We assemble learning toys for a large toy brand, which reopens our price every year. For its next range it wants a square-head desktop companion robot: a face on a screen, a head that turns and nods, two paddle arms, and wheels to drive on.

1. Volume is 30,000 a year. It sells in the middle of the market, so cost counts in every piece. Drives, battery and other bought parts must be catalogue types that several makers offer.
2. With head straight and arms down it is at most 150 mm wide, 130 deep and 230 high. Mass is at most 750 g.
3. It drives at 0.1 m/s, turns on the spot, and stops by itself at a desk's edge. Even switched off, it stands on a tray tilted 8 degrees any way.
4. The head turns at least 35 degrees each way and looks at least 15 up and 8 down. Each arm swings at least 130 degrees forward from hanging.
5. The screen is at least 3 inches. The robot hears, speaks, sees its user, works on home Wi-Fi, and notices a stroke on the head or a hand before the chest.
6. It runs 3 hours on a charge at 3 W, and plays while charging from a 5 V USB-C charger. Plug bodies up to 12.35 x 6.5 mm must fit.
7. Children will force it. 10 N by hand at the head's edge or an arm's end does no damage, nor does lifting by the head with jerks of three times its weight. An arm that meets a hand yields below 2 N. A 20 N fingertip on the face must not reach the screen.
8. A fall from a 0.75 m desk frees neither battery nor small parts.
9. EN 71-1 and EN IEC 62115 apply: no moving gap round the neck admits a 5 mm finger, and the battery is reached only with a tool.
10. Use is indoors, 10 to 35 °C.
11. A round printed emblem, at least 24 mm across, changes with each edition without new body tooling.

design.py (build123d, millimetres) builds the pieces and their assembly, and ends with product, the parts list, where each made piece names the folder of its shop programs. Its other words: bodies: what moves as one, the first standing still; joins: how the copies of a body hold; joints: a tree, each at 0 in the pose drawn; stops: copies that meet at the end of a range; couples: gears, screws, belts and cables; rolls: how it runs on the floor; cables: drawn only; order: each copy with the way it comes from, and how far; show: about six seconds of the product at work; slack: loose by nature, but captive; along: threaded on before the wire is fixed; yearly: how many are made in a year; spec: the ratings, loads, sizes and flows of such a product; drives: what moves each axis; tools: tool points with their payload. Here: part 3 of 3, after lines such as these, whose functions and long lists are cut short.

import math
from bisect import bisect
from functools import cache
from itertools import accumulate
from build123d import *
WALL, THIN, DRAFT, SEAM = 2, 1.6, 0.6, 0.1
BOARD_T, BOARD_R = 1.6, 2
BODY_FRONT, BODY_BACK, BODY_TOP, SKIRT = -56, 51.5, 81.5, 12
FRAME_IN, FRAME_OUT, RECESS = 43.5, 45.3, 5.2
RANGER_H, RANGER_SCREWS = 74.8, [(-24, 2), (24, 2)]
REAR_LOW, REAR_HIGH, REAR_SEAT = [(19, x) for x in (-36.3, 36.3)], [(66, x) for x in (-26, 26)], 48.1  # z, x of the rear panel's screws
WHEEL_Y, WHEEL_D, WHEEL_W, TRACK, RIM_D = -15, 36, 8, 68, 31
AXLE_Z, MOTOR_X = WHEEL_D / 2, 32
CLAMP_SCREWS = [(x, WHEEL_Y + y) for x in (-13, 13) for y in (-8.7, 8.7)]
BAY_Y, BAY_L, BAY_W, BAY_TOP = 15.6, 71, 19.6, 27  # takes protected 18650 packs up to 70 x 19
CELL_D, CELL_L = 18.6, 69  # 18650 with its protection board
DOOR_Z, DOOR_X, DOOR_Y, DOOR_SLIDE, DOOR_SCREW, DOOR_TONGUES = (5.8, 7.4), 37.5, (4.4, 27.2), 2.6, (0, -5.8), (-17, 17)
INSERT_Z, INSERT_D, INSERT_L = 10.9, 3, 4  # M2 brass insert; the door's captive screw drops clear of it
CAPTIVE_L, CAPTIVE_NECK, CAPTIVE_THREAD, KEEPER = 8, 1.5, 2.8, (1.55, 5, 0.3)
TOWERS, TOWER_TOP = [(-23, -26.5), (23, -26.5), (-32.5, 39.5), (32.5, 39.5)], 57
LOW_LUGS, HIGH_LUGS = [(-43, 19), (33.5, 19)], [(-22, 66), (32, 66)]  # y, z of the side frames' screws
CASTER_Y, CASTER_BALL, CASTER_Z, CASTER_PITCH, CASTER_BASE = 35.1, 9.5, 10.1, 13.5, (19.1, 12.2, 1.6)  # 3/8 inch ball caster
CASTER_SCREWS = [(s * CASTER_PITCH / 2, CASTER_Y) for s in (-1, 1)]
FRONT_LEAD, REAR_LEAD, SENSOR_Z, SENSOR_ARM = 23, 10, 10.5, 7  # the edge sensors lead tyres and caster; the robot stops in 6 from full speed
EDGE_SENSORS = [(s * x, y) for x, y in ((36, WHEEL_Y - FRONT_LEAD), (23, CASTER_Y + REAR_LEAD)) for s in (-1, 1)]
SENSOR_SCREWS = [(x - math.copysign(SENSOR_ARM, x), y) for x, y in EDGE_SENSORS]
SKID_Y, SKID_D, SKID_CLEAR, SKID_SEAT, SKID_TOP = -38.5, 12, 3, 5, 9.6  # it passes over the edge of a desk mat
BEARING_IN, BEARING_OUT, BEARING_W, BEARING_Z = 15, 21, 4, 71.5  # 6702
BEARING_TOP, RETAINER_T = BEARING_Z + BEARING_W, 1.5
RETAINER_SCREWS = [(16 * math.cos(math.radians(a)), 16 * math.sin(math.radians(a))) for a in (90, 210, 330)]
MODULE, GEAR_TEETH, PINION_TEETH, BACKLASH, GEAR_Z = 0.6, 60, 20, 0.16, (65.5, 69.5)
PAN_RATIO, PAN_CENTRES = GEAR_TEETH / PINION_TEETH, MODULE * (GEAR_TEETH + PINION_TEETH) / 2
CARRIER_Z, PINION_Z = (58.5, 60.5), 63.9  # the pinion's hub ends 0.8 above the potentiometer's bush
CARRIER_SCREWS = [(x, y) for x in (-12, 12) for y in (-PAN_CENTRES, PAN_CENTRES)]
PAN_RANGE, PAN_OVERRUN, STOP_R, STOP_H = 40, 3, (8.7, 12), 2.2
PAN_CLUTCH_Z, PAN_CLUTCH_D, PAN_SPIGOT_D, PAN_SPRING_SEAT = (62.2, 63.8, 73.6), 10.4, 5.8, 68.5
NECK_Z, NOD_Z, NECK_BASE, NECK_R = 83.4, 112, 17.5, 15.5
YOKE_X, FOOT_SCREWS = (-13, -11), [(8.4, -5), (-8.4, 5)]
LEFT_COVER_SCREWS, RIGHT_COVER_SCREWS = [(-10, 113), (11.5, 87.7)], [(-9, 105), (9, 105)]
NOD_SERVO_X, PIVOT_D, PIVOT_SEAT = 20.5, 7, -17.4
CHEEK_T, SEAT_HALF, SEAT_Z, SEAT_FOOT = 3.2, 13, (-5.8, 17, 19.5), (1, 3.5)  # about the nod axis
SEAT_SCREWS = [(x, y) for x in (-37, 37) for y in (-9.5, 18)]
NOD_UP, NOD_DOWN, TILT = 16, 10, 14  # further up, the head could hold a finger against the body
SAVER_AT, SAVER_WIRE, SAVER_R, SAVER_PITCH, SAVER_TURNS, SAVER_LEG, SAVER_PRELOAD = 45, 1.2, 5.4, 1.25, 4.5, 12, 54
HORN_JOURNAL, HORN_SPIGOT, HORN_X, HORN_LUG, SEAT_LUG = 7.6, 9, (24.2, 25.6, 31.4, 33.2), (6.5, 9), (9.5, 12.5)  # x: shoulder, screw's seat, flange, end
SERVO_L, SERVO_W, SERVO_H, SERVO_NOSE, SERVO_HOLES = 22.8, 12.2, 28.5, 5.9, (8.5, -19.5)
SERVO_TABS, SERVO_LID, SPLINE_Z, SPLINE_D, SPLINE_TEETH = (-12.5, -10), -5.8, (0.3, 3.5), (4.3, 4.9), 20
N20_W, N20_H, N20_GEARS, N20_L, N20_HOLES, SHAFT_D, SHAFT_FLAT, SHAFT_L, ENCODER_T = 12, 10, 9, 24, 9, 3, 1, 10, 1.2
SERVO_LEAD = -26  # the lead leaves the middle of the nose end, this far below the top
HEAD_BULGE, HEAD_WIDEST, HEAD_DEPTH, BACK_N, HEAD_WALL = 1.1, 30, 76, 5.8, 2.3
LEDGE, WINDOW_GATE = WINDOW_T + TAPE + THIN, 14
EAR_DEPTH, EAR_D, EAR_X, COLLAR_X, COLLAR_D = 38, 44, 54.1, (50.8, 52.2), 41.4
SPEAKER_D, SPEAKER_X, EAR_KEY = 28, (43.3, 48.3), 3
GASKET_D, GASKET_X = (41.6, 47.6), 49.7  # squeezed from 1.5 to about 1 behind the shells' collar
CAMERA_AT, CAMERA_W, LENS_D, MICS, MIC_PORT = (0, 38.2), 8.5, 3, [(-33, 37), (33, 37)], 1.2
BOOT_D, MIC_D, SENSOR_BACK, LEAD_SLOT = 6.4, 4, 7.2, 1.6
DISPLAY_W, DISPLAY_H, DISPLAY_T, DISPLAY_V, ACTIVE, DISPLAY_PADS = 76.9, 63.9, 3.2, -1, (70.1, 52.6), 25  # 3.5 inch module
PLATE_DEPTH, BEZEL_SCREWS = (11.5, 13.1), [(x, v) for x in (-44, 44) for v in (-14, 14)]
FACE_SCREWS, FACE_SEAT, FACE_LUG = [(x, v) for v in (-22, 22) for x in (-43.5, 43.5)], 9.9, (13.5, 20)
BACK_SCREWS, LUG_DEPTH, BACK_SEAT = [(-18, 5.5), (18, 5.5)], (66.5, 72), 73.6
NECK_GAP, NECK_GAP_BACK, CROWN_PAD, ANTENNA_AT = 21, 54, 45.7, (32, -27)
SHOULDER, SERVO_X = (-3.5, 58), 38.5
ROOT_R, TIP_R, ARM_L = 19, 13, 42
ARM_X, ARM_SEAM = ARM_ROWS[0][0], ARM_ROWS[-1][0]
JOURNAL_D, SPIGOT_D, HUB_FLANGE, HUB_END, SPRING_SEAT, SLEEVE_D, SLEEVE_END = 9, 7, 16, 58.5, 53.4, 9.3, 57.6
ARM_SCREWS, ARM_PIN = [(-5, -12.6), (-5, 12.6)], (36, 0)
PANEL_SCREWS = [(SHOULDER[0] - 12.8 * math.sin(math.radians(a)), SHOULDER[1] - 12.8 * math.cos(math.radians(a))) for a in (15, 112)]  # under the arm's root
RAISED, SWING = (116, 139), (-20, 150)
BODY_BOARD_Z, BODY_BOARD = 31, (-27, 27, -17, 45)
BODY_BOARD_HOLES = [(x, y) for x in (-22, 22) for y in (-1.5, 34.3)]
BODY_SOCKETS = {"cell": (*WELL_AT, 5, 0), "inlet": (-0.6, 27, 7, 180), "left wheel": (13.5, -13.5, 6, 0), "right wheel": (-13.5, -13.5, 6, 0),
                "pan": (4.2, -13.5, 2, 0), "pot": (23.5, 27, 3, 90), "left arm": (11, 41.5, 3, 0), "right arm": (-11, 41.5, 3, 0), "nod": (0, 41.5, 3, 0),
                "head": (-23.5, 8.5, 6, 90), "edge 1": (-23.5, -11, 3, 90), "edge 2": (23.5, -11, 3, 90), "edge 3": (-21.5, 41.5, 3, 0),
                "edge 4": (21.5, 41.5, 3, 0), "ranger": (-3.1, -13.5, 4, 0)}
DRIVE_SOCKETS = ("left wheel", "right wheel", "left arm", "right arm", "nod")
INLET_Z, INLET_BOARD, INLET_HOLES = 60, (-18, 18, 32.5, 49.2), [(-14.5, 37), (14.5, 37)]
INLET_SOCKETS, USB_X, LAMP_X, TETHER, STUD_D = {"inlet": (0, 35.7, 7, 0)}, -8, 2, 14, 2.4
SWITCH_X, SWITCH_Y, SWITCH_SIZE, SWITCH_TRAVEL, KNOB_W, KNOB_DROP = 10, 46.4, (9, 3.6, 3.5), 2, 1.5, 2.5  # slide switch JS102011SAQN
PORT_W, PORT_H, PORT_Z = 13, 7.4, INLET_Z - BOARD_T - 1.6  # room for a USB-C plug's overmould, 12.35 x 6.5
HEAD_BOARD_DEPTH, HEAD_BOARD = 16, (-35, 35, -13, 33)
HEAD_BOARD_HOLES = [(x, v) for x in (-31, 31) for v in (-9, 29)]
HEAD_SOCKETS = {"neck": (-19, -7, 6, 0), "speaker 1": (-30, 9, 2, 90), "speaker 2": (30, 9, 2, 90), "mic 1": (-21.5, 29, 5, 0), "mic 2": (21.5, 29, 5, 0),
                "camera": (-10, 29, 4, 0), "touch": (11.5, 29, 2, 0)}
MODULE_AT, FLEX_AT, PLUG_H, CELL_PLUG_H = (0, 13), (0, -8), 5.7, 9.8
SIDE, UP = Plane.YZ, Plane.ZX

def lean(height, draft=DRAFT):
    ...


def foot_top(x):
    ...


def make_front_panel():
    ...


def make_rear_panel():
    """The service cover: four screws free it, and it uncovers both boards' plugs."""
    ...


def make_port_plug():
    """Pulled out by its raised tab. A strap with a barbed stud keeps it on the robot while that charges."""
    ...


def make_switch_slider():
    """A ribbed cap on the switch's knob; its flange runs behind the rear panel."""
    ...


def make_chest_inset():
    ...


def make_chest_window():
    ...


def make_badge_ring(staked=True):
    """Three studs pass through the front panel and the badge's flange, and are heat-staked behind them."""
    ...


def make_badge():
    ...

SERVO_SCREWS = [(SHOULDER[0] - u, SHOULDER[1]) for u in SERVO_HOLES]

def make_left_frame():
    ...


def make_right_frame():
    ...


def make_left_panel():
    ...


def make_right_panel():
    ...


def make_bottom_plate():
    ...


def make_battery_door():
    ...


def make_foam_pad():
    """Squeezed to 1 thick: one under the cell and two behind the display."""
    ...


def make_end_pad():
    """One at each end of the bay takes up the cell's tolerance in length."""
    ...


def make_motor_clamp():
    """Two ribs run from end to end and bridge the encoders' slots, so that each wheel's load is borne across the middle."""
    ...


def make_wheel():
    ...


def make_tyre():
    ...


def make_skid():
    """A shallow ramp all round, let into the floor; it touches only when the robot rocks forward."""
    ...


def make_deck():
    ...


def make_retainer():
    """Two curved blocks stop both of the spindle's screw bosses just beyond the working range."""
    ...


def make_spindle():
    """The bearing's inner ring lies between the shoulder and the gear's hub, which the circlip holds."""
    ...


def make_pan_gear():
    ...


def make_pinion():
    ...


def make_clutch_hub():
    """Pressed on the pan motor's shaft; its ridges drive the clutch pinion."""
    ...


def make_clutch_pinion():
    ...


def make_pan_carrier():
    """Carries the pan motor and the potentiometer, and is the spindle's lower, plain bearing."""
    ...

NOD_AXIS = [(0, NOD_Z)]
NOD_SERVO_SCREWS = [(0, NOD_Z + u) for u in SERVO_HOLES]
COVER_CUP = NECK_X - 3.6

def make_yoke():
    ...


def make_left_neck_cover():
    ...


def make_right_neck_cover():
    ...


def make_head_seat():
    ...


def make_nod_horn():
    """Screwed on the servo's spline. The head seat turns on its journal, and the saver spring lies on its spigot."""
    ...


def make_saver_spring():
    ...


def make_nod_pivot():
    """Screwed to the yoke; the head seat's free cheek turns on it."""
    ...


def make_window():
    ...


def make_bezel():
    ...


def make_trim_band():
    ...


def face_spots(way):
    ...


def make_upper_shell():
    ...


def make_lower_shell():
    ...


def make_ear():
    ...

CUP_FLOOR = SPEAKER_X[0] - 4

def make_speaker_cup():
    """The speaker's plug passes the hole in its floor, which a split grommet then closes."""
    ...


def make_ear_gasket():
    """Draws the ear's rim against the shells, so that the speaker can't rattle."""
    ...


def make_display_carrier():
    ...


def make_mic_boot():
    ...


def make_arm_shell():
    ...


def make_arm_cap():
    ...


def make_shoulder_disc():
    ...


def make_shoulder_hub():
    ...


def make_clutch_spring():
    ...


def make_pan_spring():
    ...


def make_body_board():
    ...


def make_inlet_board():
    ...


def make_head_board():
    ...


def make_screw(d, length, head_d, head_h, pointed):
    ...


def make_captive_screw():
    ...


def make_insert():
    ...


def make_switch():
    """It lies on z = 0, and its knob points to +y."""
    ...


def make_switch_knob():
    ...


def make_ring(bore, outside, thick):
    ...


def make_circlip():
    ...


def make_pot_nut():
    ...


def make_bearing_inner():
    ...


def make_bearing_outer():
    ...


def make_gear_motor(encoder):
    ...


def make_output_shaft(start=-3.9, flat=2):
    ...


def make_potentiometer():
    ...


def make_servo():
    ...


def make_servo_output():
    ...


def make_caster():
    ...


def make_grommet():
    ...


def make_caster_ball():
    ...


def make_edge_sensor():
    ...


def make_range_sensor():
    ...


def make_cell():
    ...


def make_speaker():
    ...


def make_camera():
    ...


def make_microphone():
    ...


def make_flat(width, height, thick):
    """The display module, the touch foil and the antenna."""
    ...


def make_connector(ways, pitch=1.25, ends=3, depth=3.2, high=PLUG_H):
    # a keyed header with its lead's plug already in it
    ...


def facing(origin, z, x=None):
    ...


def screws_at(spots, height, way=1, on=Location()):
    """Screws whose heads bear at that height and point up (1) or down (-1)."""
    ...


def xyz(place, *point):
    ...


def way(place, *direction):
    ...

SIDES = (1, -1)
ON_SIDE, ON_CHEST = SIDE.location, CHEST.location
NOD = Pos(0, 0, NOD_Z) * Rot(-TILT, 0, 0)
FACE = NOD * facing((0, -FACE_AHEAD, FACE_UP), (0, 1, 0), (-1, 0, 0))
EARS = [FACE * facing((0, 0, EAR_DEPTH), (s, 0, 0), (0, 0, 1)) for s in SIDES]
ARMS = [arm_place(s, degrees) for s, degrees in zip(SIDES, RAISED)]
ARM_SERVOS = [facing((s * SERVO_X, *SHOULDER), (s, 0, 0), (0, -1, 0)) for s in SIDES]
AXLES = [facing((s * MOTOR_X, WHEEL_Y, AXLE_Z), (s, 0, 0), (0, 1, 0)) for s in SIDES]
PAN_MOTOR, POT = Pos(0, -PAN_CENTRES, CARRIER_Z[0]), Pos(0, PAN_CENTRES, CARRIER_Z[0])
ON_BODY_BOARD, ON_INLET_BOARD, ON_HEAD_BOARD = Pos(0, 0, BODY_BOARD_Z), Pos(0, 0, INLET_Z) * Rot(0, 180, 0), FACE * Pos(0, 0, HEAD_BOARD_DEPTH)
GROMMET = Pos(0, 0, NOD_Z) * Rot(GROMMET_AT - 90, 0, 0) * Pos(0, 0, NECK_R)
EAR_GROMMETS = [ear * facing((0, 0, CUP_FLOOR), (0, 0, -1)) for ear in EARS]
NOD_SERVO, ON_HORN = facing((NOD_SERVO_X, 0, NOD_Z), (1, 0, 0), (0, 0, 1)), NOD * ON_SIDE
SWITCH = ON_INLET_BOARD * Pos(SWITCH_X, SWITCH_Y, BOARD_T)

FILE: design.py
KNOB = SWITCH * Pos(SWITCH_TRAVEL / 2, 0)  # switched on
WASHER_T = 0.5

# each connector: its board, its name there, its ways and its place
CONNECTORS = [(board, name, ways, place * Pos(x, y) * (Rot(180, 0, 0) if name == "cell" else Pos(0, 0, BOARD_T)) * Rot(0, 0, turn))
              for board, place, sockets in (("Body board", ON_BODY_BOARD, BODY_SOCKETS), ("Inlet board", ON_INLET_BOARD, INLET_SOCKETS), ("Head board", ON_HEAD_BOARD, HEAD_SOCKETS))
              for name, (x, y, ways, turn) in sockets.items()]


def connector_piece(name, ways):
    return "Cell connector" if name == "cell" else f"Drive connector {ways} way" if name in DRIVE_SOCKETS else f"Connector {ways} way"


def connectors(piece):
    return [place for _, name, ways, place in CONNECTORS if connector_piece(name, ways) == piece]


def connectors_on(board):
    pieces = [connector_piece(name, ways) for _, name, ways, _ in CONNECTORS]
    return [f"{piece}-{pieces[:k + 1].count(piece)}" for k, piece in enumerate(pieces) if CONNECTORS[k][0] == board]


# the 2 x 6 thread-forming screws, by what they hold
SCREWS = {
    "skid": screws_at([(0, SKID_Y)], SKID_TOP + THIN),
    "caster": screws_at(CASTER_SCREWS, CASTER_Z - CASTER_BASE[2], -1),
    "edge sensors": screws_at(SENSOR_SCREWS, SENSOR_Z + 1),
    "motor clamp": screws_at(CLAMP_SCREWS, AXLE_Z + N20_H / 2 + WALL),
    "body board": screws_at(BODY_BOARD_HOLES, BODY_BOARD_Z + BOARD_T),
    "retainer": screws_at(RETAINER_SCREWS, BEARING_TOP + RETAINER_T),
    "pan carrier": screws_at(CARRIER_SCREWS, CARRIER_Z[0], -1),
    "inlet board": screws_at(INLET_HOLES, INLET_Z - BOARD_T, -1),
    "ranger": screws_at(RANGER_SCREWS, RANGER_H - 1, -1, ON_CHEST),
    **{f"frame {s}": screws_at(LOW_LUGS + HIGH_LUGS, s * FRAME_OUT, s, ON_SIDE) for s in SIDES},
    **{f"panel {s}": screws_at(PANEL_SCREWS, s * 48.3, s, ON_SIDE) for s in SIDES},
    **{f"arm {s}": screws_at(ARM_SCREWS, ARM_X + 1.9, -1, arm) for s, arm in zip(SIDES, ARMS)},
    "cover 1": screws_at(LEFT_COVER_SCREWS, COVER_CUP + THIN, 1, ON_SIDE),
    "cover -1": screws_at(RIGHT_COVER_SCREWS, -COVER_CUP - THIN, -1, ON_SIDE),
    "pivot": screws_at(NOD_AXIS, PIVOT_SEAT - THIN, -1, ON_SIDE),
    "bezel": screws_at(BEZEL_SCREWS, PLATE_DEPTH[1], 1, FACE),
    "head board": screws_at(HEAD_BOARD_HOLES, HEAD_BOARD_DEPTH + BOARD_T, 1, FACE),
    "upper shell": screws_at(BACK_SCREWS, BACK_SEAT, 1, FACE),
    "rear panel": screws_at(REAR_LOW + REAR_HIGH, REAR_SEAT + THIN, 1, UP.location),
}
# the 2 x 8 ones, where more than 2 is clamped
LONG_SCREWS = {
    **{f"servo {s}": screws_at(SERVO_SCREWS, s * (SERVO_X + SERVO_TABS[0]), -s, ON_SIDE) for s in SIDES},
    "yoke": [Pos(x, y, foot_top(x)) for x, y in FOOT_SCREWS],
    "nod servo": screws_at(NOD_SERVO_SCREWS, NOD_SERVO_X + SERVO_TABS[1], 1, ON_SIDE),
    "seat": screws_at(SEAT_SCREWS, SEAT_FOOT[1], 1, NOD),
    **{f"face {half}": screws_at(face_spots(half), FACE_SEAT, -1, FACE) for half in SIDES},
}


def screws(*jobs):
    return [f"{piece}-{k + 1}" for piece, table in (("Screw", SCREWS), ("Long screw", LONG_SCREWS))
            for k, job in enumerate(job for job, places in table.items() for _ in places) if job in jobs]


if __name__ == "__main__":
    screw, long_screw, tower_screw = make_screw(2, 6, 3.8, 1.66, True), make_screw(2, 8, 3.8, 1.66, True), make_screw(2.6, 8, 4.9, 2.16, True)
    motor_screw, hub_screw, seat_screw = make_screw(1.6, 4, 3.2, 1.3, False), make_screw(2, 20, 4, 1.6, False), make_screw(2, 6, 4, 1.6, False)
    wheel_motor, shaft, wheel, tyre = make_gear_motor(True), make_output_shaft(), make_wheel(), make_tyre()
    servo, output, edge_sensor, washer = make_servo(), make_servo_output(), make_edge_sensor(), make_ring(2.2, 12, WASHER_T)
    arm_shell, arm_cap, disc, hub, spring = make_arm_shell(), make_arm_cap(), make_shoulder_disc(), make_shoulder_hub(), make_clutch_spring()
    ear, cup, speaker, boot, microphone = make_ear(), make_speaker_cup(), make_speaker(), make_mic_boot(), make_microphone()
    foam, end_pad, gasket, grommet, header = make_foam_pad(), make_end_pad(), make_ear_gasket(), make_grommet(), {ways: make_connector(ways) for ways in range(2, 8)}
    drive_header = {ways: make_connector(ways, 1.5, depth=3.5) for ways in (3, 6)}
    assembly = Compound(children=[
        make_bottom_plate(),  # Bottom plate-1
        make_front_panel(),  # Front panel-1
        make_rear_panel(),  # Rear panel-1
        make_chest_inset(),  # Chest inset-1
        make_chest_window(),  # Chest window-1
        make_badge_ring(),  # Badge ring-1
        make_badge(),  # Badge-1
        ON_SIDE * make_left_frame(),  # Left frame-1
        ON_SIDE * make_right_frame(),  # Right frame-1
        ON_SIDE * make_left_panel(),  # Left panel-1
        ON_SIDE * make_right_panel(),  # Right panel-1
        facing((-USB_X, BODY_BACK, PORT_Z), (0, 1, 0), (1, 0, 0)) * make_port_plug(),  # Port plug-1
        make_battery_door(),  # Battery door-1
        Pos(*DOOR_SCREW, DOOR_Z[0]) * Rot(180, 0, 0) * make_captive_screw(),  # Door screw-1
        Pos(*DOOR_SCREW, DOOR_Z[1]) * make_ring(*KEEPER),  # Keeper washer-1
        Pos(*DOOR_SCREW, INSERT_Z) * Rot(180, 0, 0) * make_insert(),  # Door insert-1
        *[place * foam for place in (Pos(0, BAY_Y, DOOR_Z[1]), *(FACE * Pos(s * DISPLAY_PADS, DISPLAY_V, LEDGE + DISPLAY_T) * Rot(0, 0, 90) for s in SIDES))],  # Foam pad
        Pos(0, BAY_Y, BAY_TOP - CELL_D / 2) * Rot(0, 90, 0) * make_cell(),  # Cell-1
        *[facing((s * (BAY_L / 2 + lean(CELL_D / 2)), BAY_Y, BAY_TOP - CELL_D / 2), (-s, 0, 0)) * end_pad for s in SIDES],  # End pad
        Pos(0, SKID_Y) * make_skid(),  # Skid-1
        Pos(0, CASTER_Y) * make_caster(),  # Caster-1
        Pos(0, CASTER_Y, CASTER_BALL / 2) * make_caster_ball(),  # Caster ball-1
        *[Pos(x, y, SENSOR_Z) * Rot(0, 0, 180 * (x < 0)) * edge_sensor for x, y in EDGE_SENSORS],  # Edge sensor
        ON_CHEST * Pos(0, 0, RANGER_H) * make_range_sensor(),  # Range sensor-1
        *[place * wheel_motor for place in AXLES],  # Wheel motor
        *[place * shaft for place in AXLES],  # Wheel motor shaft
        *[place * wheel for place in AXLES],  # Wheel
        *[place * tyre for place in AXLES],  # Tyre
        make_motor_clamp(),  # Motor clamp-1
        ON_BODY_BOARD * make_body_board(),  # Body board-1
        ON_INLET_BOARD * make_inlet_board(),  # Inlet board-1
        SWITCH * make_switch(),  # Power switch-1
        KNOB * make_switch_knob(),  # Switch knob-1

        KNOB * facing((0, SWITCH_SIZE[1] / 2, KNOB_DROP), (0, 1, 0), (-1, 0, 0)) * make_switch_slider(),  # Switch slider-1
        make_deck(),  # Deck-1
        Pos(0, 0, BEARING_Z) * make_bearing_outer(),  # Bearing outer ring-1
        Pos(0, 0, BEARING_Z) * make_bearing_inner(),  # Bearing inner ring-1
        make_retainer(),  # Retainer-1
        make_spindle(),  # Spindle-1
        make_pan_gear(),  # Pan gear-1
        Pos(0, 0, GEAR_Z[0] - 1) * make_circlip(),  # Circlip-1
        make_pan_carrier(),  # Pan carrier-1
        PAN_MOTOR * make_gear_motor(False),  # Pan motor-1
        PAN_MOTOR * shaft,  # Pan motor shaft-1
        POT * make_potentiometer(),  # Potentiometer-1
        POT * shaft,  # Potentiometer shaft-1
        POT * Pos(0, 0, WALL) * make_pot_nut(),  # Pot nut-1
        Pos(0, PAN_CENTRES) * make_pinion(),  # Pinion-1
        Pos(0, -PAN_CENTRES) * make_clutch_hub(),  # Clutch hub-1
        Pos(0, -PAN_CENTRES) * make_clutch_pinion(),  # Clutch pinion-1
        Pos(0, -PAN_CENTRES, PAN_SPRING_SEAT) * make_pan_spring(),  # Pan spring-1
        Pos(0, -PAN_CENTRES, PAN_CLUTCH_Z[2] + WASHER_T) * make_screw(2, 5, 3.8, 1.66, True),  # Short screw-1
        ON_SIDE * make_yoke(),  # Yoke-1
        ON_SIDE * make_left_neck_cover(),  # Left neck cover-1
        ON_SIDE * make_right_neck_cover(),  # Right neck cover-1
        *[place * servo for place in (*ARM_SERVOS, NOD_SERVO)],  # Servo
        *[place * output for place in (*(arm * Pos(0, 0, SERVO_X) for arm in ARMS), ON_HORN * Pos(0, 0, NOD_SERVO_X))],  # Servo output
        *[place * grommet for place in (GROMMET, *EAR_GROMMETS)],  # Grommet
        NOD * make_head_seat(),  # Head seat-1
        ON_HORN * make_nod_horn(),  # Nod horn-1
        ON_HORN * Pos(0, 0, HORN_X[2] - SAVER_TURNS * SAVER_PITCH - SAVER_WIRE / 2 - 0.15) * Rot(0, 0, SAVER_AT) * make_saver_spring(),  # Saver spring-1
        ON_SIDE * Pos(0, NOD_Z) * make_nod_pivot(),  # Nod pivot-1
        FACE * make_lower_shell(),  # Lower head shell-1
        FACE * make_upper_shell(),  # Upper head shell-1
        FACE * make_bezel(),  # Bezel-1
        FACE * make_trim_band(),  # Trim band-1
        FACE * make_window(),  # Face window-1
        FACE * make_display_carrier(),  # Display carrier-1
        FACE * Pos(0, DISPLAY_V, LEDGE) * make_flat(DISPLAY_W, DISPLAY_H, DISPLAY_T),  # Display-1
        FACE * Pos(*CAMERA_AT) * make_camera(),  # Camera-1
        *[FACE * Pos(*spot) * boot for spot in MICS],  # Mic boot
        *[FACE * Pos(*spot) * microphone for spot in MICS],  # Microphone
        ON_HEAD_BOARD * make_head_board(),  # Head board-1
        FACE * Pos(*ANTENNA_AT, PLATE_DEPTH[1]) * make_flat(16, 10, 0.3),  # Antenna-1
        FACE * facing((0, CROWN_PAD, HEAD_WIDEST), (0, -1, 0), (1, 0, 0)) * make_flat(28, 14, 0.3),  # Touch foil-1
        *[place * ear for place in EARS],  # Ear
        *[place * cup for place in EARS],  # Speaker cup
        *[place * speaker for place in EARS],  # Speaker
        *[place * Pos(0, 0, GASKET_X) * gasket for place in EARS],  # Ear gasket
        *[place * arm_shell for place in ARMS],  # Arm shell
        *[place * arm_cap for place in ARMS],  # Arm cap
        *[place * disc for place in ARMS],  # Shoulder disc
        *[place * hub for place in ARMS],  # Shoulder hub
        *[place * Pos(0, 0, SPRING_SEAT) * spring for place in ARMS],  # Clutch spring
        *[place * washer for place in (*(arm * Pos(0, 0, HUB_END) for arm in ARMS), Pos(0, -PAN_CENTRES, PAN_CLUTCH_Z[2]))],  # Washer
        *[place * Pos(0, 0, HUB_END + WASHER_T) * hub_screw for place in ARMS],  # Hub screw
        ON_HORN * Pos(0, 0, HORN_X[1]) * seat_screw,  # Seat screw-1
        *[place * motor_screw for place in screws_at([(s * N20_HOLES / 2, -PAN_CENTRES) for s in SIDES], CARRIER_Z[1])],  # Motor screw
        *[place * tower_screw for place in screws_at(TOWERS, TOWER_TOP - WALL, -1)],  # Tower screw
        *[place * screw for places in SCREWS.values() for place in places],  # Screw
        *[place * long_screw for places in LONG_SCREWS.values() for place in places],  # Long screw
        CONNECTORS[0][3] * make_connector(CONNECTORS[0][2], 2.5, 4.9, 5.75, CELL_PLUG_H),  # Cell connector-1
        *[place * header[2] for place in connectors("Connector 2 way")],  # Connector 2 way
        *[place * header[3] for place in connectors("Connector 3 way")],  # Connector 3 way
        *[place * header[4] for place in connectors("Connector 4 way")],  # Connector 4 way
        *[place * header[5] for place in connectors("Connector 5 way")],  # Connector 5 way
        *[place * header[6] for place in connectors("Connector 6 way")],  # Connector 6 way
        *[place * header[7] for place in connectors("Connector 7 way")],  # Connector 7 way
        *[place * drive_header[3] for place in connectors("Drive connector 3 way")],  # Drive connector 3 way
        *[place * drive_header[6] for place in connectors("Drive connector 6 way")],  # Drive connector 6 way
    ])


# ================================================================ the product
def made(name, material, finish, **more):
    return {name: {"folder": name.lower().replace(" ", "_"), "material": material, "finish": finish, **more}}


def bought(name, what, finish, grams, **more):
    return {name: {"bought": what, "finish": finish, "grams": grams, **more}}


def thread(d, pitch, start, end, male=False):
    return {"male": male, "d": d, "pitch": pitch, "from": start, "to": end}


def put(copies, origin=None, travel=20, **more):
    return {"put": [copies] if isinstance(copies, str) else list(copies), **({"from": list(origin), "travel": travel} if origin else {}), **more}


def group(name, *steps):
    return {"group": name, "steps": list(steps)}


def numbers(piece, *which):
    return [f"{piece}-{k}" for k in which]


def cable(d, colour, *points):
    return {"d": d, "finish": f"{colour} plastic", "through": [[body, list(point), list(direction)] for body, point, direction in points]}


def lead(d, colours, across, *points):
    """Wires that run side by side."""
    steps = [Vector(across) * d * (k - (len(colours) - 1) / 2) for k in range(len(colours))]
    return [cable(d, colour, *((body, tuple(Vector(point) + step), direction) for body, point, direction in points)) for colour, step in zip(colours, steps)]


def plug(board, name, into=True):
    """The end of a lead, on top of its plug."""
    place = next(place for on, called, _, place in CONNECTORS if (on, called) == (board, name))
    return "head" if board == "Head board" else "body", xyz(place, 0, 0, CELL_PLUG_H if name == "cell" else PLUG_H), way(place, 0, 0, -1 if into else 1)


def in_head(point, direction):
    return "head", xyz(FACE, *point), way(FACE, *direction)


WHITE, BLACK, DARK = "#f1ede6 plastic", "#101012 plastic", "#26242a plastic"
PAIR, SERVO_WIRES = ("red", "black"), ("brown", "red", "orange")
ABOVE, BELOW, AHEAD, BEHIND, ACROSS = (0, 0, 1), (0, 0, -1), (0, -1, 0), (0, 1, 0), (1, 0, 0)
CROWN, NAPE, BROW, INWARD = way(FACE, 0, 1, 0), way(FACE, 0, 0, 1), way(FACE, 0, 0, -1), way(ON_CHEST, 0, 0, -1)
HANDS = [("left", 1, 1), ("right", -1, 2)]
WHEEL_MOTOR = "N20 gear motor 150:1, 3.7 V 0.5 A stalled, with magnetic encoder and plugged lead"
PAN_GEAR_MOTOR = "N20 gear motor 298:1, 3.7 V 0.4 A stalled, with plugged lead"
MICRO_SERVO = "metal-geared micro servo MG90S, 5 V 0.7 A, with plugged lead"
SENSOR_POT = "potentiometer 10 k, 300 degrees, M5 bush, locating lug and 3 mm D-shaft, with plugged lead"
SLIDE_SWITCH = "slide switch JS102011SAQN, 6 V 0.3 A, right-angle"
BEARING, CASTER = "ball bearing 6702 ZZ, 15 x 21 x 4", "ball caster with 3/8 inch steel ball, holes 13.5 apart"


def drive_steps(hand, s, k):
    return [group(f"{hand} drive", put([f"Wheel motor-{k}", f"Wheel motor shaft-{k}"]), put(f"Wheel-{k}", (s, 0, 0)), put(f"Tyre-{k}", (-s, 0, 0), 40)),
            put(f"@{hand} drive", ABOVE, 70)]


def side_steps(hand, s, k):
    out, inward, side = (s, 0, 0), (-s, 0, 0), hand.capitalize()
    return [group(f"{hand} side", put(f"{side} frame-1"), put([f"Servo-{k}", f"Servo output-{k}"], inward, 30), put(screws(f"servo {s}"), inward, 25)),
            put(f"@{hand} side", out, 50), put(screws(f"frame {s}"), out), put(f"{side} panel-1", out), put(screws(f"panel {s}"), out)]


def arm_steps(hand, s, k):
    out = (s, 0, 0)
    return [put(f"Shoulder hub-{k}", out),
            group(f"{hand} arm", put(f"Arm shell-{k}"), put(f"Arm cap-{k}", out), put(screws(f"arm {s}"), (-s, 0, 0))), put(f"@{hand} arm", out),
            *(put(f"{piece}-{k}", out, 30) for piece in ("Clutch spring", "Washer", "Hub screw", "Shoulder disc"))]


def ear_steps(k):
    out = way(EARS[k - 1], 0, 0, 1)
    return [group(f"ear {k}", put(f"Speaker cup-{k}"), put(f"Speaker-{k}", out), put(f"Grommet-{k + 1}", way(EARS[k - 1], 0, 0, -1)), put(f"Ear-{k}", out), put(f"Ear gasket-{k}", out)),
            put(f"@ear {k}", CROWN, 80)]


product = {
    "name": "Square-head desktop companion robot",
    "yearly": 30000,
    "pieces": {
        **made("Bottom plate", "ABS", "light grey plastic"), **made("Front panel", "ABS", WHITE), **made("Rear panel", "ABS", WHITE),
        **made("Chest inset", "ABS", BLACK), **made("Chest window", "PC", "#17161c plastic"), **made("Badge ring", "ABS", "#d0202e plastic", set=True),
        **made("Badge", "ABS", WHITE), **made("Left frame", "ABS", WHITE), **made("Right frame", "ABS", WHITE),
        **made("Left panel", "ABS", WHITE), **made("Right panel", "ABS", WHITE), **made("Port plug", "TPE", WHITE),
        **made("Battery door", "ABS", "light grey plastic"), **made("Foam pad", "foam", "dark grey plastic"), **made("Skid", "acetal (POM)", "white plastic"),
        **made("Wheel", "ABS", "light grey plastic"), **made("Tyre", "TPE", "black rubber"), **made("Motor clamp", "ABS", "dark grey plastic"),
        **made("Deck", "ABS", "dark grey plastic"), **made("Retainer", "ABS", "light grey plastic"), **made("Spindle", "acetal (POM)", "white plastic"),
        **made("Pan gear", "PA6", "#e6dfc8 plastic"), **made("Pinion", "acetal (POM)", "white plastic"), **made("Pan carrier", "PA6-GF30", "black plastic"),
        **made("Yoke", "PA6-GF30", "grey plastic"), **made("Left neck cover", "ABS", DARK), **made("Right neck cover", "ABS", DARK),
        **made("Head seat", "PA6-GF30", "black plastic"), **made("Nod pivot", "acetal (POM)", "white plastic"),
        **made("Lower head shell", "PC-ABS", WHITE), **made("Upper head shell", "PC-ABS", WHITE), **made("Bezel", "PC-ABS", WHITE),
        **made("Trim band", "ABS", "#8a857e paint"), **made("Face window", "PC", "#050506 plastic"), **made("Display carrier", "ABS", "dark grey plastic"),
        **made("Mic boot", "silicone", "black rubber"), **made("Ear", "PC-ABS", WHITE), **made("Speaker cup", "PC-ABS", "grey plastic"),
        **made("Arm shell", "ABS", DARK), **made("Arm cap", "ABS", WHITE), **made("Shoulder disc", "ABS", WHITE),
        **made("Shoulder hub", "acetal (POM)", "black plastic"), **made("Clutch spring", "stainless steel 304", "stainless steel"),
        **made("Clutch hub", "PA6", "#e6dfc8 plastic"), **made("Clutch pinion", "acetal (POM)", "white plastic"), **made("Pan spring", "stainless steel 304", "stainless steel"),
        **made("Nod horn", "acetal (POM)", "white plastic"), **made("Saver spring", "spring steel", "steel"),
        **made("Ear gasket", "foam", "dark grey plastic"), **made("End pad", "foam", "dark grey plastic"), **made("Switch slider", "ABS", "light grey plastic"),
        **made("Body board", "FR4", "green plastic"), **made("Inlet board", "FR4", "green plastic"), **made("Head board", "FR4", "green plastic"),
        **bought("Cell", "lithium-ion cell 18650, 3.7 V 3000 mAh 10 A, with protection board, thermistor and plugged lead", "blue plastic", 48),
        **bought("Caster", CASTER, "black plastic", 1.2), **bought("Caster ball", CASTER, "steel", 3.5),
        **bought("Edge sensor", "infrared reflex sensor module 3.3 V, with plugged lead", "black plastic", 0.7),
        **bought("Range sensor", "infrared proximity sensor strip 3.3 V, with plugged lead", "green plastic", 2),
        **bought("Wheel motor", WHEEL_MOTOR, "steel", 11), **bought("Wheel motor shaft", WHEEL_MOTOR, "steel", 0.7),
        **bought("Pan motor", PAN_GEAR_MOTOR, "steel", 9.5, threads=[thread(1.6, 0.35, [s * N20_HOLES / 2, 0, 0], [s * N20_HOLES / 2, 0, -2.8]) for s in SIDES]),
        **bought("Pan motor shaft", PAN_GEAR_MOTOR, "steel", 0.7),
        **bought("Potentiometer", SENSOR_POT, "green plastic", 2.5, threads=[thread(5, 0.5, [0, 0, 0], [0, 0, 4.6], True)]),
        **bought("Potentiometer shaft", SENSOR_POT, "steel", 0.7),
        **bought("Bearing outer ring", BEARING, "steel", 2.3), **bought("Bearing inner ring", BEARING, "steel", 1.2),
        **bought("Circlip", "circlip DIN 471 13 x 1", "blackened steel", 0.6, flexible=True, material="spring steel"),
        **bought("Servo", MICRO_SERVO, "#2b2440 plastic", 12.6),
        **bought("Servo output", MICRO_SERVO, "brass", 0.8, threads=[thread(2, 0.4, [0, 0, SPLINE_Z[1]], [0, 0, -2])]),
        **bought("Display", "3.5 inch TFT display module 320 x 240, SPI, 3.3 V 0.3 W, with flex tail", "black plastic", 32),
        **bought("Camera", "USB camera module 2 MP, 3.3 V, with plugged lead", "black plastic", 1),
        **bought("Microphone", "I2S microphone capsule 4 mm, 3.3 V, with plugged lead", "steel", 0.3),
        **bought("Speaker", "loudspeaker 28 mm, 8 ohm 1 W, with plugged lead", "black plastic", 6.5),
        **bought("Antenna", "self-adhesive foil antenna 2.4 GHz, with U.FL lead", "black plastic", 0.5),
        **bought("Touch foil", "self-adhesive capacitive touch foil, with plugged lead", "copper", 0.4),
        **bought("Grommet", "split rubber grommet 2.2 x 6 x 8, for a 2 mm wall", "black rubber", 0.2, material="rubber"),
        **bought("Washer", "wide washer 2.2 x 12 x 0.5", "zinc steel", 0.4, material="steel"),
        **bought("Cell connector", "JST XH 5-way header with plug, two 3 A contacts a pole", "white plastic", 0.9),
        **bought("Power switch", SLIDE_SWITCH, "steel", 0.3), **bought("Switch knob", SLIDE_SWITCH, "black plastic", 0.02),
        **bought("Door screw", "captive pan head screw M2 x 8, necked to 1.5", "zinc steel", 0.25, material="steel",
                 threads=[thread(2, 0.4, [0, 0, CAPTIVE_THREAD - CAPTIVE_L], [0, 0, -CAPTIVE_L], True)]),
        **bought("Keeper washer", "push-on retaining washer for M2 captive screws", "stainless steel", 0.03, flexible=True, material="stainless spring steel 301"),
        "Door insert": {"bought": "INSERT M2x4"}, "Short screw": {"bought": "TAPPING 2x5"},
        **{f"Connector {n} way": {"bought": f"PicoBlade {n}-way header with plug, 1 A", "finish": "#efe6d0 plastic", "grams": 0.04 * n} for n in range(2, 8)},
        **{f"Drive connector {n} way": {"bought": f"JST ZH {n}-way header with plug, 1 A", "finish": "white plastic", "grams": 0.05 * n} for n in (3, 6)},
        "Pot nut": {"bought": "ISO4035 M5x0.5"},  # the fine-pitch panel nut that comes with the potentiometer
        "Screw": {"bought": "TAPPING 2x6"}, "Long screw": {"bought": "TAPPING 2x8"}, "Tower screw": {"bought": "TAPPING 2.6x8"},
        # these three have a locking patch on their threads
        "Motor screw": {"bought": "ISO7045 M1.6x4"}, "Hub screw": {"bought": "ISO7045 M2x20"}, "Seat screw": {"bought": "ISO7045 M2x6"},
    },
    "bodies": {
        "body": ["Bottom plate-1"],
        **{f"{hand} wheel": [f"Wheel motor shaft-{k}", f"Wheel-{k}", f"Tyre-{k}"] for hand, _, k in HANDS},
        "caster ball": ["Caster ball-1"],
        "slider": ["Switch knob-1", "Switch slider-1"],
        "pan pinion": ["Pan motor shaft-1", "Clutch hub-1", "Clutch pinion-1", "Pan spring-1", "Washer-3", "Short screw-1"],
        "pot pinion": ["Potentiometer shaft-1", "Pinion-1"],
        "neck": ["Spindle-1", "Bearing inner ring-1", "Pan gear-1", "Circlip-1", "Yoke-1", "Left neck cover-1", "Right neck cover-1", "Servo-3", "Nod pivot-1", "Grommet-1",
                 *screws("yoke", "nod servo", "cover 1", "cover -1", "pivot")],
        "head": ["Head seat-1", "Servo output-3", "Nod horn-1", "Saver spring-1", "Seat screw-1", "Lower head shell-1", "Upper head shell-1", "Bezel-1", "Trim band-1",
                 "Face window-1", "Display carrier-1", "Display-1", "Foam pad-2", "Foam pad-3", "Camera-1", "Head board-1", "Antenna-1", "Touch foil-1", *connectors_on("Head board"),
                 *(f"{piece}-{k}" for piece in ("Mic boot", "Microphone", "Ear", "Ear gasket", "Speaker cup", "Speaker") for k in (1, 2)), *numbers("Grommet", 2, 3),
                 *screws("seat", "bezel", "head board", "upper shell", "face 1", "face -1")],
        # At switch-on, and after an overload, the servo sweeps the arm from stop to stop, which clicks a slipped clutch back to its zero.
        **{f"{hand} arm": [*(f"{piece}-{k}" for piece in ("Arm shell", "Arm cap", "Shoulder disc", "Shoulder hub", "Clutch spring", "Washer", "Hub screw", "Servo output")),
                           *screws(f"arm {s}")] for hand, s, k in HANDS},
    },
    "joins": [
        ["Chest inset-1", "Front panel-1", "glue"], ["Chest window-1", "Chest inset-1", "glue"], ["Badge ring-1", "Badge-1", "stake"],
        ["Port plug-1", "Rear panel-1", "press"], ["Foam pad-1", "Battery door-1", "glue"], *([f"Foam pad-{k}", "Display-1", "glue"] for k in (2, 3)),
        *([f"End pad-{k}", "Bottom plate-1", "glue"] for k in (1, 2)), ["Left panel-1", "Left frame-1", "snap"], ["Right panel-1", "Right frame-1", "snap"],
        ["Clutch hub-1", "Pan motor shaft-1", "press"], ["Pinion-1", "Potentiometer shaft-1", "press"], ["Circlip-1", "Spindle-1", "snap"],
        ["Door insert-1", "Bottom plate-1", "press"], ["Switch slider-1", "Switch knob-1", "press"], ["Power switch-1", "Inlet board-1", "solder"],
        ["Bearing outer ring-1", "Deck-1", "press"], ["Bearing inner ring-1", "Spindle-1", "press"],
        ["Face window-1", "Bezel-1", "glue"], ["Antenna-1", "Display carrier-1", "glue"], ["Touch foil-1", "Upper head shell-1", "glue"],
        *([f"{a}-{k}", f"{b}-{k}", how] for k in (1, 2) for a, b, how in (
            ("Wheel", "Wheel motor shaft", "press"), ("Tyre", "Wheel", "press"), ("Microphone", "Mic boot", "press"), ("Speaker", "Speaker cup", "glue"),
            ("Ear", "Speaker cup", "weld"), ("Shoulder disc", "Arm cap", "snap"))),
        *([f"Mic boot-{k}", "Bezel-1", "press"] for k in (1, 2)),
        *([copy, f"{board}-1", "solder"] for board in ("Body board", "Inlet board", "Head board") for copy in connectors_on(board)),
    ],
    "joints": [
        *({"name": f"{hand} wheel", "type": "hinge", "on": "body", "moves": f"{hand} wheel", "at": [s * TRACK / 2, WHEEL_Y, AXLE_Z], "axis": [1, 0, 0]} for hand, s, _ in HANDS),
        {"name": "caster", "type": "ball", "on": "body", "moves": "caster ball", "at": [0, CASTER_Y, CASTER_BALL / 2], "axis": [0, 0, 1], "slack": True},
        {"name": "power", "type": "slide", "on": "body", "moves": "slider", "at": xyz(KNOB, 0, 0, KNOB_DROP), "axis": [1, 0, 0], "range": [0, SWITCH_TRAVEL]},
        {"name": "pan", "type": "hinge", "on": "body", "moves": "neck", "at": [0, 0, BEARING_Z + BEARING_W / 2], "axis": [0, 0, 1], "range": [-PAN_RANGE, PAN_RANGE]},
        {"name": "pan pinion", "type": "hinge", "on": "body", "moves": "pan pinion", "at": [0, -PAN_CENTRES, CARRIER_Z[0]], "axis": [0, 0, 1]},
        {"name": "pot pinion", "type": "hinge", "on": "body", "moves": "pot pinion", "at": [0, PAN_CENTRES, CARRIER_Z[0]], "axis": [0, 0, 1]},
        {"name": "nod", "type": "hinge", "on": "neck", "moves": "head", "at": [0, 0, NOD_Z], "axis": [-1, 0, 0], "range": [-NOD_DOWN - TILT, NOD_UP - TILT]},
        *({"name": f"{hand} shoulder", "type": "hinge", "on": "body", "moves": f"{hand} arm", "at": [s * FRAME_OUT, *SHOULDER], "axis": [-1, 0, 0],
           "range": [end - RAISED[k - 1] for end in SWING]} for hand, s, k in HANDS),
    ],
    "stops": [{"joint": "power", "at": end, "between": ["Switch knob-1", "Power switch-1"]} for end in (0, SWITCH_TRAVEL)],
    "couples": [{"follows": "pan pinion", "drive": "pan", "ratio": -PAN_RATIO, "between": ["Clutch pinion-1", "Pan gear-1"]},
                {"follows": "pot pinion", "drive": "pan", "ratio": -PAN_RATIO, "between": ["Pinion-1", "Pan gear-1"]}],
    "drives": [
        *({"joint": f"{hand} wheel", "by": [f"Wheel motor-{k}", f"Wheel motor shaft-{k}"], "rated": 0.04, "peak": 0.1, "speed": 360} for hand, _, k in HANDS),
        {"joint": "pan", "by": ["Pan motor-1", "Pan motor shaft-1"], "rated": 0.12, "peak": 0.3, "speed": 60},
        {"joint": "nod", "by": ["Servo-3", "Servo output-3"], "rated": 0.12, "peak": 0.18, "speed": 45},
        *({"joint": f"{hand} shoulder", "by": [f"Servo-{k}", f"Servo output-{k}"], "rated": 0.02, "peak": 0.03, "speed": 90} for hand, _, k in HANDS),
    ],
    "tools": [{"on": f"Arm cap-{k}", "at": xyz(ARMS[k - 1], ARM_L, 0, ARM_SEAM), "payload_kg": 0} for k in (1, 2)],  # the paddles only gesture
    "rolls": {"along": [0, -1, 0], "wheels": [[f"{hand} wheel", f"Tyre-{k}"] for hand, _, k in HANDS]},
    # Supply rails
    #   VUSB  5 V, 1.5 A     USB-C socket and 2 A fuse on the inlet board, by the 7-way inlet lead (two 1 A contacts for plus, three for ground) to the charger on the body board
    #   VBAT  3.7 V, 6 A     the protected cell, by its lead (two 3 A contacts a pole, and the thermistor wire) and a 6 A fuse
    #   SYS   3.7 V, 6 A     the charger's power path. On the cable it feeds the robot first (3 W of 7.5) and charges with the rest, from 0 to 45 C;
    #                        it ends the charge on the cell's own current, and the cell helps out with peaks. A lamp in the back shows the charge
    #   VSYS  3.7 V, 6 A     SYS through a MOSFET that the power switch works: off, it cuts every drive. In use it carries about 0.8 A, and with
    #                        every drive starting at once 5.5 A: converter 3.2, H-bridges 1.4, head 0.9
    #   VHEAD 3.7 V, 1.1 A   VSYS through a resettable fuse to the neck harness (two 1 A contacts a pole)
    #   +5V   5 V, 2.5 A     step-up converter from VSYS for the three servos, 0.7 A each at a start or a stall. Each has a MOSFET, a resettable fuse that
    #                        trips at 1 A, and a shunt in its return: the controller switches off one that stalls for half a second
    #   +3V3  3.3 V          one regulator on the body board (0.6 A) and one on the head board (1 A): controllers and sensors
    # Body board: wheel motors and encoders (a DRV8837 each, 6-way ZH leads), pan motor (DRV8837, 2-way lead), potentiometer and four edge
    #   sensors (analogue inputs, 3-way leads), range sensor (I2C, 4-way lead), three servos (timer outputs, 3-way ZH leads), head (UART, 6-way harness).
    #   The range sensor looks up for a hand or a face; the robot finds obstacles by its camera, and stops when the encoders show a blocked wheel
    # Head board: display (SPI, flex tail), camera (USB, 4-way lead), two microphones (I2S, 5-way leads), two speakers (amplifier, 2-way leads),
    #   touch foil (touch input, 2-way lead), antenna (U.FL lead)
    "cables": [
        *(cable(1.6, "orange", ("body", (s * 7.4, WHEEL_Y - 7.5, AXLE_Z), AHEAD), ("body", (s * 8.5, -32.5, 26), ABOVE), ("body", (s * 11.5, -27, 40), (s * 0.1, 0.6, 0.8)),
                ("body", (s * 13, -19.5, 45), BEHIND), plug("Body board", f"{hand} wheel")) for hand, s, _ in HANDS),
        *(wire for hand, s, k in HANDS for wire in lead(0.9, SERVO_WIRES, ACROSS, ("body", xyz(ARM_SERVOS[k - 1], SERVO_NOSE, 0, SERVO_LEAD), AHEAD),
                                                        ("body", (s * 12.5, -14.4, 53), BELOW), ("body", (s * 12.5, -9.4, 48), BEHIND),
                                                        ("body", (s * 11, 35.5, 46), BEHIND), plug("Body board", f"{hand} arm"))),
        *(cable(1.2, "yellow", ("body", (s * 34, WHEEL_Y - FRONT_LEAD, SENSOR_Z + 1), ABOVE), ("body", (s * 32, -36.5, 36), (-s * 0.1, 0.4, 0.9)),
                ("body", (s * 30, -21, 46.5), (-s * 0.3, 0.95, 0)), plug("Body board", f"edge {k}")) for s, k in ((-1, 1), (1, 2))),
        *(cable(1.2, "yellow", ("body", (s * 24, CASTER_Y + REAR_LEAD, SENSOR_Z + 1), ABOVE), ("body", (s * 25.5, 47.2, 28), ABOVE), ("body", (s * 26.5, 47.4, 40), ABOVE),
                ("body", (s * 24, 44.4, 44.4), (-s * 0.64, -0.77, 0)), plug("Body board", f"edge {k}")) for s, k in ((-1, 3), (1, 4))),
        *lead(0.9, PAIR, ACROSS, ("body", (4.2, N20_H / 2 - PAN_CENTRES - 1, 40), (0, 0.6, 0.8)), ("body", (4.2, -16.7, 42), BEHIND), plug("Body board", "pan")),
        cable(1.2, "green", ("body", (2, PAN_CENTRES, CARRIER_Z[0] - 6), BELOW), ("body", (11, 25, 43.5), ACROSS), ("body", (19, 26.5, 43.5), ACROSS), plug("Body board", "pot")),
        cable(1.3, "blue", ("body", xyz(ON_CHEST, -8.5, 1, RANGER_H - 1), INWARD), ("body", (-8.5, -33, 57), (0, 0.4, -0.9)), ("body", (-8, -20, 47.5), (0.2, 0.9, -0.4)),
              plug("Body board", "ranger")),
        cable(2.4, "red", plug("Body board", "cell", False), ("body", (3, 4.5, 12.5), (0.65, 0.3, -0.7)), ("body", (13, 7.4, 8.9), ACROSS), ("body", (22, 7.4, 8.9), ACROSS),
              ("body", (32, BAY_Y - 6.6, BAY_TOP - CELL_D / 2 - 6.6), (0.9, 0.3, 0.3))),
        cable(2, "red", plug("Inlet board", "inlet", False), plug("Body board", "inlet")),
        *lead(0.9, SERVO_WIRES, ACROSS, plug("Body board", "nod", False), ("body", (-4, 35, 45), (-0.3, -0.95, 0)), ("body", (-4, 8, 47), AHEAD), ("body", (-2, -0.3, 56), ABOVE),
              ("neck", (-2, -0.3, 80), ABOVE), ("neck", (-3.4, 3.6, 88), (-0.2, 0.7, 0.7)), ("neck", (-5.5, 8.4, 97), ABOVE), ("neck", (-5.5, 8.4, 116), ABOVE),
              ("neck", (-5.5, 3.6, 121.2), AHEAD), ("neck", xyz(NOD_SERVO, SERVO_NOSE, 0, SERVO_LEAD), BELOW)),
        cable(2.2, "blue", plug("Body board", "head", False), ("body", (-16.5, 7, 45.3), (0.98, -0.2, 0)), ("body", (-7, 4, 45.3), (0.96, -0.28, 0)), ("body", (0.8, 2.6, 55), ABOVE),
              ("neck", (0.6, 3, 83.5), ABOVE), ("neck", (0, 7.3, 96), ABOVE),
              ("neck", (0, 7.3, 110.2), ABOVE), *(("neck", xyz(GROMMET, 0, 0, z), way(GROMMET, 0, 0, 1)) for z in (-WALL - 1, 1.2)),
              in_head((-6, -14, 59), (-0.3, 0.95, 0)), in_head((-16, -4, 44), (-0.3, 0, -0.95)), plug("Head board", "neck")),
        cable(0.3, "orange", in_head((0, -20, LEDGE + DISPLAY_T), (0, 0, 1)), in_head((0, -15.5, 16), (0, 0.3, 0.95)),
              in_head((0, FLEX_AT[1] - 3, HEAD_BOARD_DEPTH + BOARD_T + 1), (0, 1, 0))),
        *(cable(1.2, "grey", in_head((*spot, SENSOR_BACK), (0, 0, 1)), in_head((*spot, 23), (0, 0, 1)),
                in_head(((spot[0] + HEAD_SOCKETS[name][0]) / 2, (spot[1] + HEAD_SOCKETS[name][1]) / 2, 30), (HEAD_SOCKETS[name][0] - spot[0], HEAD_SOCKETS[name][1] - spot[1], 0)),
                plug("Head board", name)) for spot, name in ((CAMERA_AT, "camera"), (MICS[0], "mic 1"), (MICS[1], "mic 2"))),
        *(wire for s, k in ((-1, 1), (1, 2)) for wire in lead(0.9, PAIR, CROWN, in_head((s * SPEAKER_X[0], 0, EAR_DEPTH), (-s, 0, 0)),
                                                              in_head((s * (CUP_FLOOR - 1.3), 0, EAR_DEPTH), (-s, 0, 0)), plug("Head board", f"speaker {k}"))),
        cable(0.8, "white", in_head((11.5, CROWN_PAD - 0.3, 35), (0, -1, 0)), plug("Head board", "touch")),
        cable(1.1, "black", in_head((*ANTENNA_AT, PLATE_DEPTH[1] + 0.3), (0, 0, 1)), in_head((29, -13, 26), (-0.4, 0.9, 0.1)), in_head((13, 11, 28), (-0.6, 0.8, 0)),
              in_head((MODULE_AT[0] + 6, MODULE_AT[1] + 6, HEAD_BOARD_DEPTH + BOARD_T + 2), (0, 0, -1))),
    ],
    "order": [
        put("Bottom plate-1"), put("Door insert-1", BELOW), put("Skid-1", BELOW), put(["Caster-1", "Caster ball-1"], BELOW), put(screws("caster"), BELOW),
        put(numbers("Edge sensor", 1, 2, 3, 4), ABOVE, 60), put(screws("skid", "edge sensors"), ABOVE, 60),
        *(step for hand in HANDS for step in drive_steps(*hand)), put("Motor clamp-1", ABOVE, 50), put(screws("motor clamp"), ABOVE, 50),
        group("body board", put("Body board-1"), put("Cell connector-1", BELOW), put(connectors_on("Body board")[1:], ABOVE)),
        put("@body board", ABOVE, 40), put(screws("body board"), ABOVE, 40),
        group("pan drive", put("Pan carrier-1"), put(["Pan motor-1", "Pan motor shaft-1"], BELOW), put(numbers("Motor screw", 1, 2), ABOVE),
              put(["Potentiometer-1", "Potentiometer shaft-1"], BELOW), put("Pot nut-1", ABOVE), put(["Pinion-1", "Clutch hub-1"], ABOVE), put("Clutch pinion-1", ABOVE)),
        group("inlet board", put("Inlet board-1"), put(connectors_on("Inlet board"), BELOW), put(["Power switch-1", "Switch knob-1"], BELOW), put("Switch slider-1", BEHIND)),
        group("deck", put("Deck-1"), put(["Bearing outer ring-1", "Bearing inner ring-1"], ABOVE), put("Retainer-1", ABOVE), put(screws("retainer"), ABOVE),
              put("Spindle-1", ABOVE, 30), put("Pan gear-1", BELOW), put("Circlip-1", BELOW), put("@pan drive", BELOW), put(screws("pan carrier"), BELOW, 40),
              *(put(copy, ABOVE) for copy in ("Pan spring-1", "Washer-3", "Short screw-1")), put("@inlet board", BELOW), put(screws("inlet board"), BELOW)),
        put("@deck", ABOVE, 40), put(numbers("Tower screw", 1, 2, 3, 4), BELOW, 70),
        group("inset", put("Chest inset-1"), put("Chest window-1", INWARD), put("Range sensor-1", INWARD), put(screws("ranger"), INWARD)),
        group("chest", put("Front panel-1"), put("@inset", INWARD, 70), put("Badge-1", BEHIND, 10), put("Badge ring-1", AHEAD)),
        put("@chest", ABOVE, 80),
        # the neck's two leads are threaded and plugged in while sides and back are open; the arms' sockets lie at the open back
        put("Yoke-1", ABOVE), put(screws("yoke"), ABOVE, 50), put(["Servo-3", "Servo output-3"], BEHIND, 30), put(screws("nod servo"), (1, 0, 0)),
        put("Right neck cover-1", (-1, 0, 0), 25), put(screws("cover -1"), (-1, 0, 0)), put("Grommet-1", (1, 0, 0)),
        put("Left neck cover-1", (1, 0, 0), 30), put(screws("cover 1"), (1, 0, 0)),
        *(step for hand in HANDS for step in side_steps(*hand)),
        put("Head seat-1", path=[[SPLINE_Z[1] - 0.1, 0, 0], way(FACE, 0, 30, 0)]),
        group("saver", put("Nod horn-1"), put("Saver spring-1", (-1, 0, 0))), put("@saver", (1, 0, 0)), put("Seat screw-1", (1, 0, 0)),
        put("Nod pivot-1", (-1, 0, 0)), put(screws("pivot"), (-1, 0, 0)),
        put("Lower head shell-1", NAPE, 70), put(screws("seat"), CROWN, 60),
        group("head board", put("Head board-1"), put(connectors_on("Head board"), NAPE)),
        group("face", put("Bezel-1"), put("Trim band-1", NAPE), put("Display-1", NAPE), put(numbers("Foam pad", 2, 3), NAPE), put("Camera-1", NAPE),
              put(numbers("Mic boot", 1, 2), NAPE), put(numbers("Microphone", 1, 2), NAPE), put("Display carrier-1", NAPE), put(screws("bezel"), NAPE),
              put("Antenna-1", NAPE), put("@head board", NAPE), put(screws("head board"), NAPE)),
        put("@face", CROWN, 70), put(screws("face -1"), BROW), *ear_steps(1), *ear_steps(2),
        group("crown", put("Upper head shell-1"), put("Touch foil-1", way(FACE, 0, -1, 0), 60)), put("@crown", CROWN, 60), put(screws("upper shell"), NAPE),
        put(screws("face 1"), BROW), put("Face window-1", BROW),
        *(step for hand in HANDS for step in arm_steps(*hand)),
        group("back", put("Rear panel-1"), put("Port plug-1", BEHIND)), put("@back", BEHIND), put(screws("rear panel"), BEHIND),
        *(put(f"End pad-{k}", path=[[-s * 3, 0, 0], [0, 0, -30]]) for _, s, k in HANDS), put("Cell-1", BELOW, 30),
        group("door", put("Battery door-1"), put("Foam pad-1", ABOVE), put("Keeper washer-1", ABOVE)),
        put("@door", path=[[0, 0.1 - DOOR_SLIDE, 0], [0, 0, -15]]), put("Door screw-1", BELOW),
    ],
    "show": [
        {"move": {"roll": 110, "left shoulder": -100, "right shoulder": -125, "nod": -TILT}, "seconds": 1.6},
        {"move": {"pan": 35, "left shoulder": 10}, "seconds": 1.3},
        {"move": {"pan": -35, "left shoulder": -100, "right shoulder": -25}, "seconds": 1.5},
        {"move": {"pan": 0, "nod": -NOD_DOWN - TILT, "right shoulder": -70, "left shoulder": -45}, "seconds": 0.9},
        {"move": {"nod": 0, "left shoulder": 0, "right shoulder": 0, "roll": 50}, "seconds": 1.1},
    ],
    "spec": {"grams": 650, "size": [130, None, 203], "volts": 3.7, "watts": 3, "run_hours": 3},
}
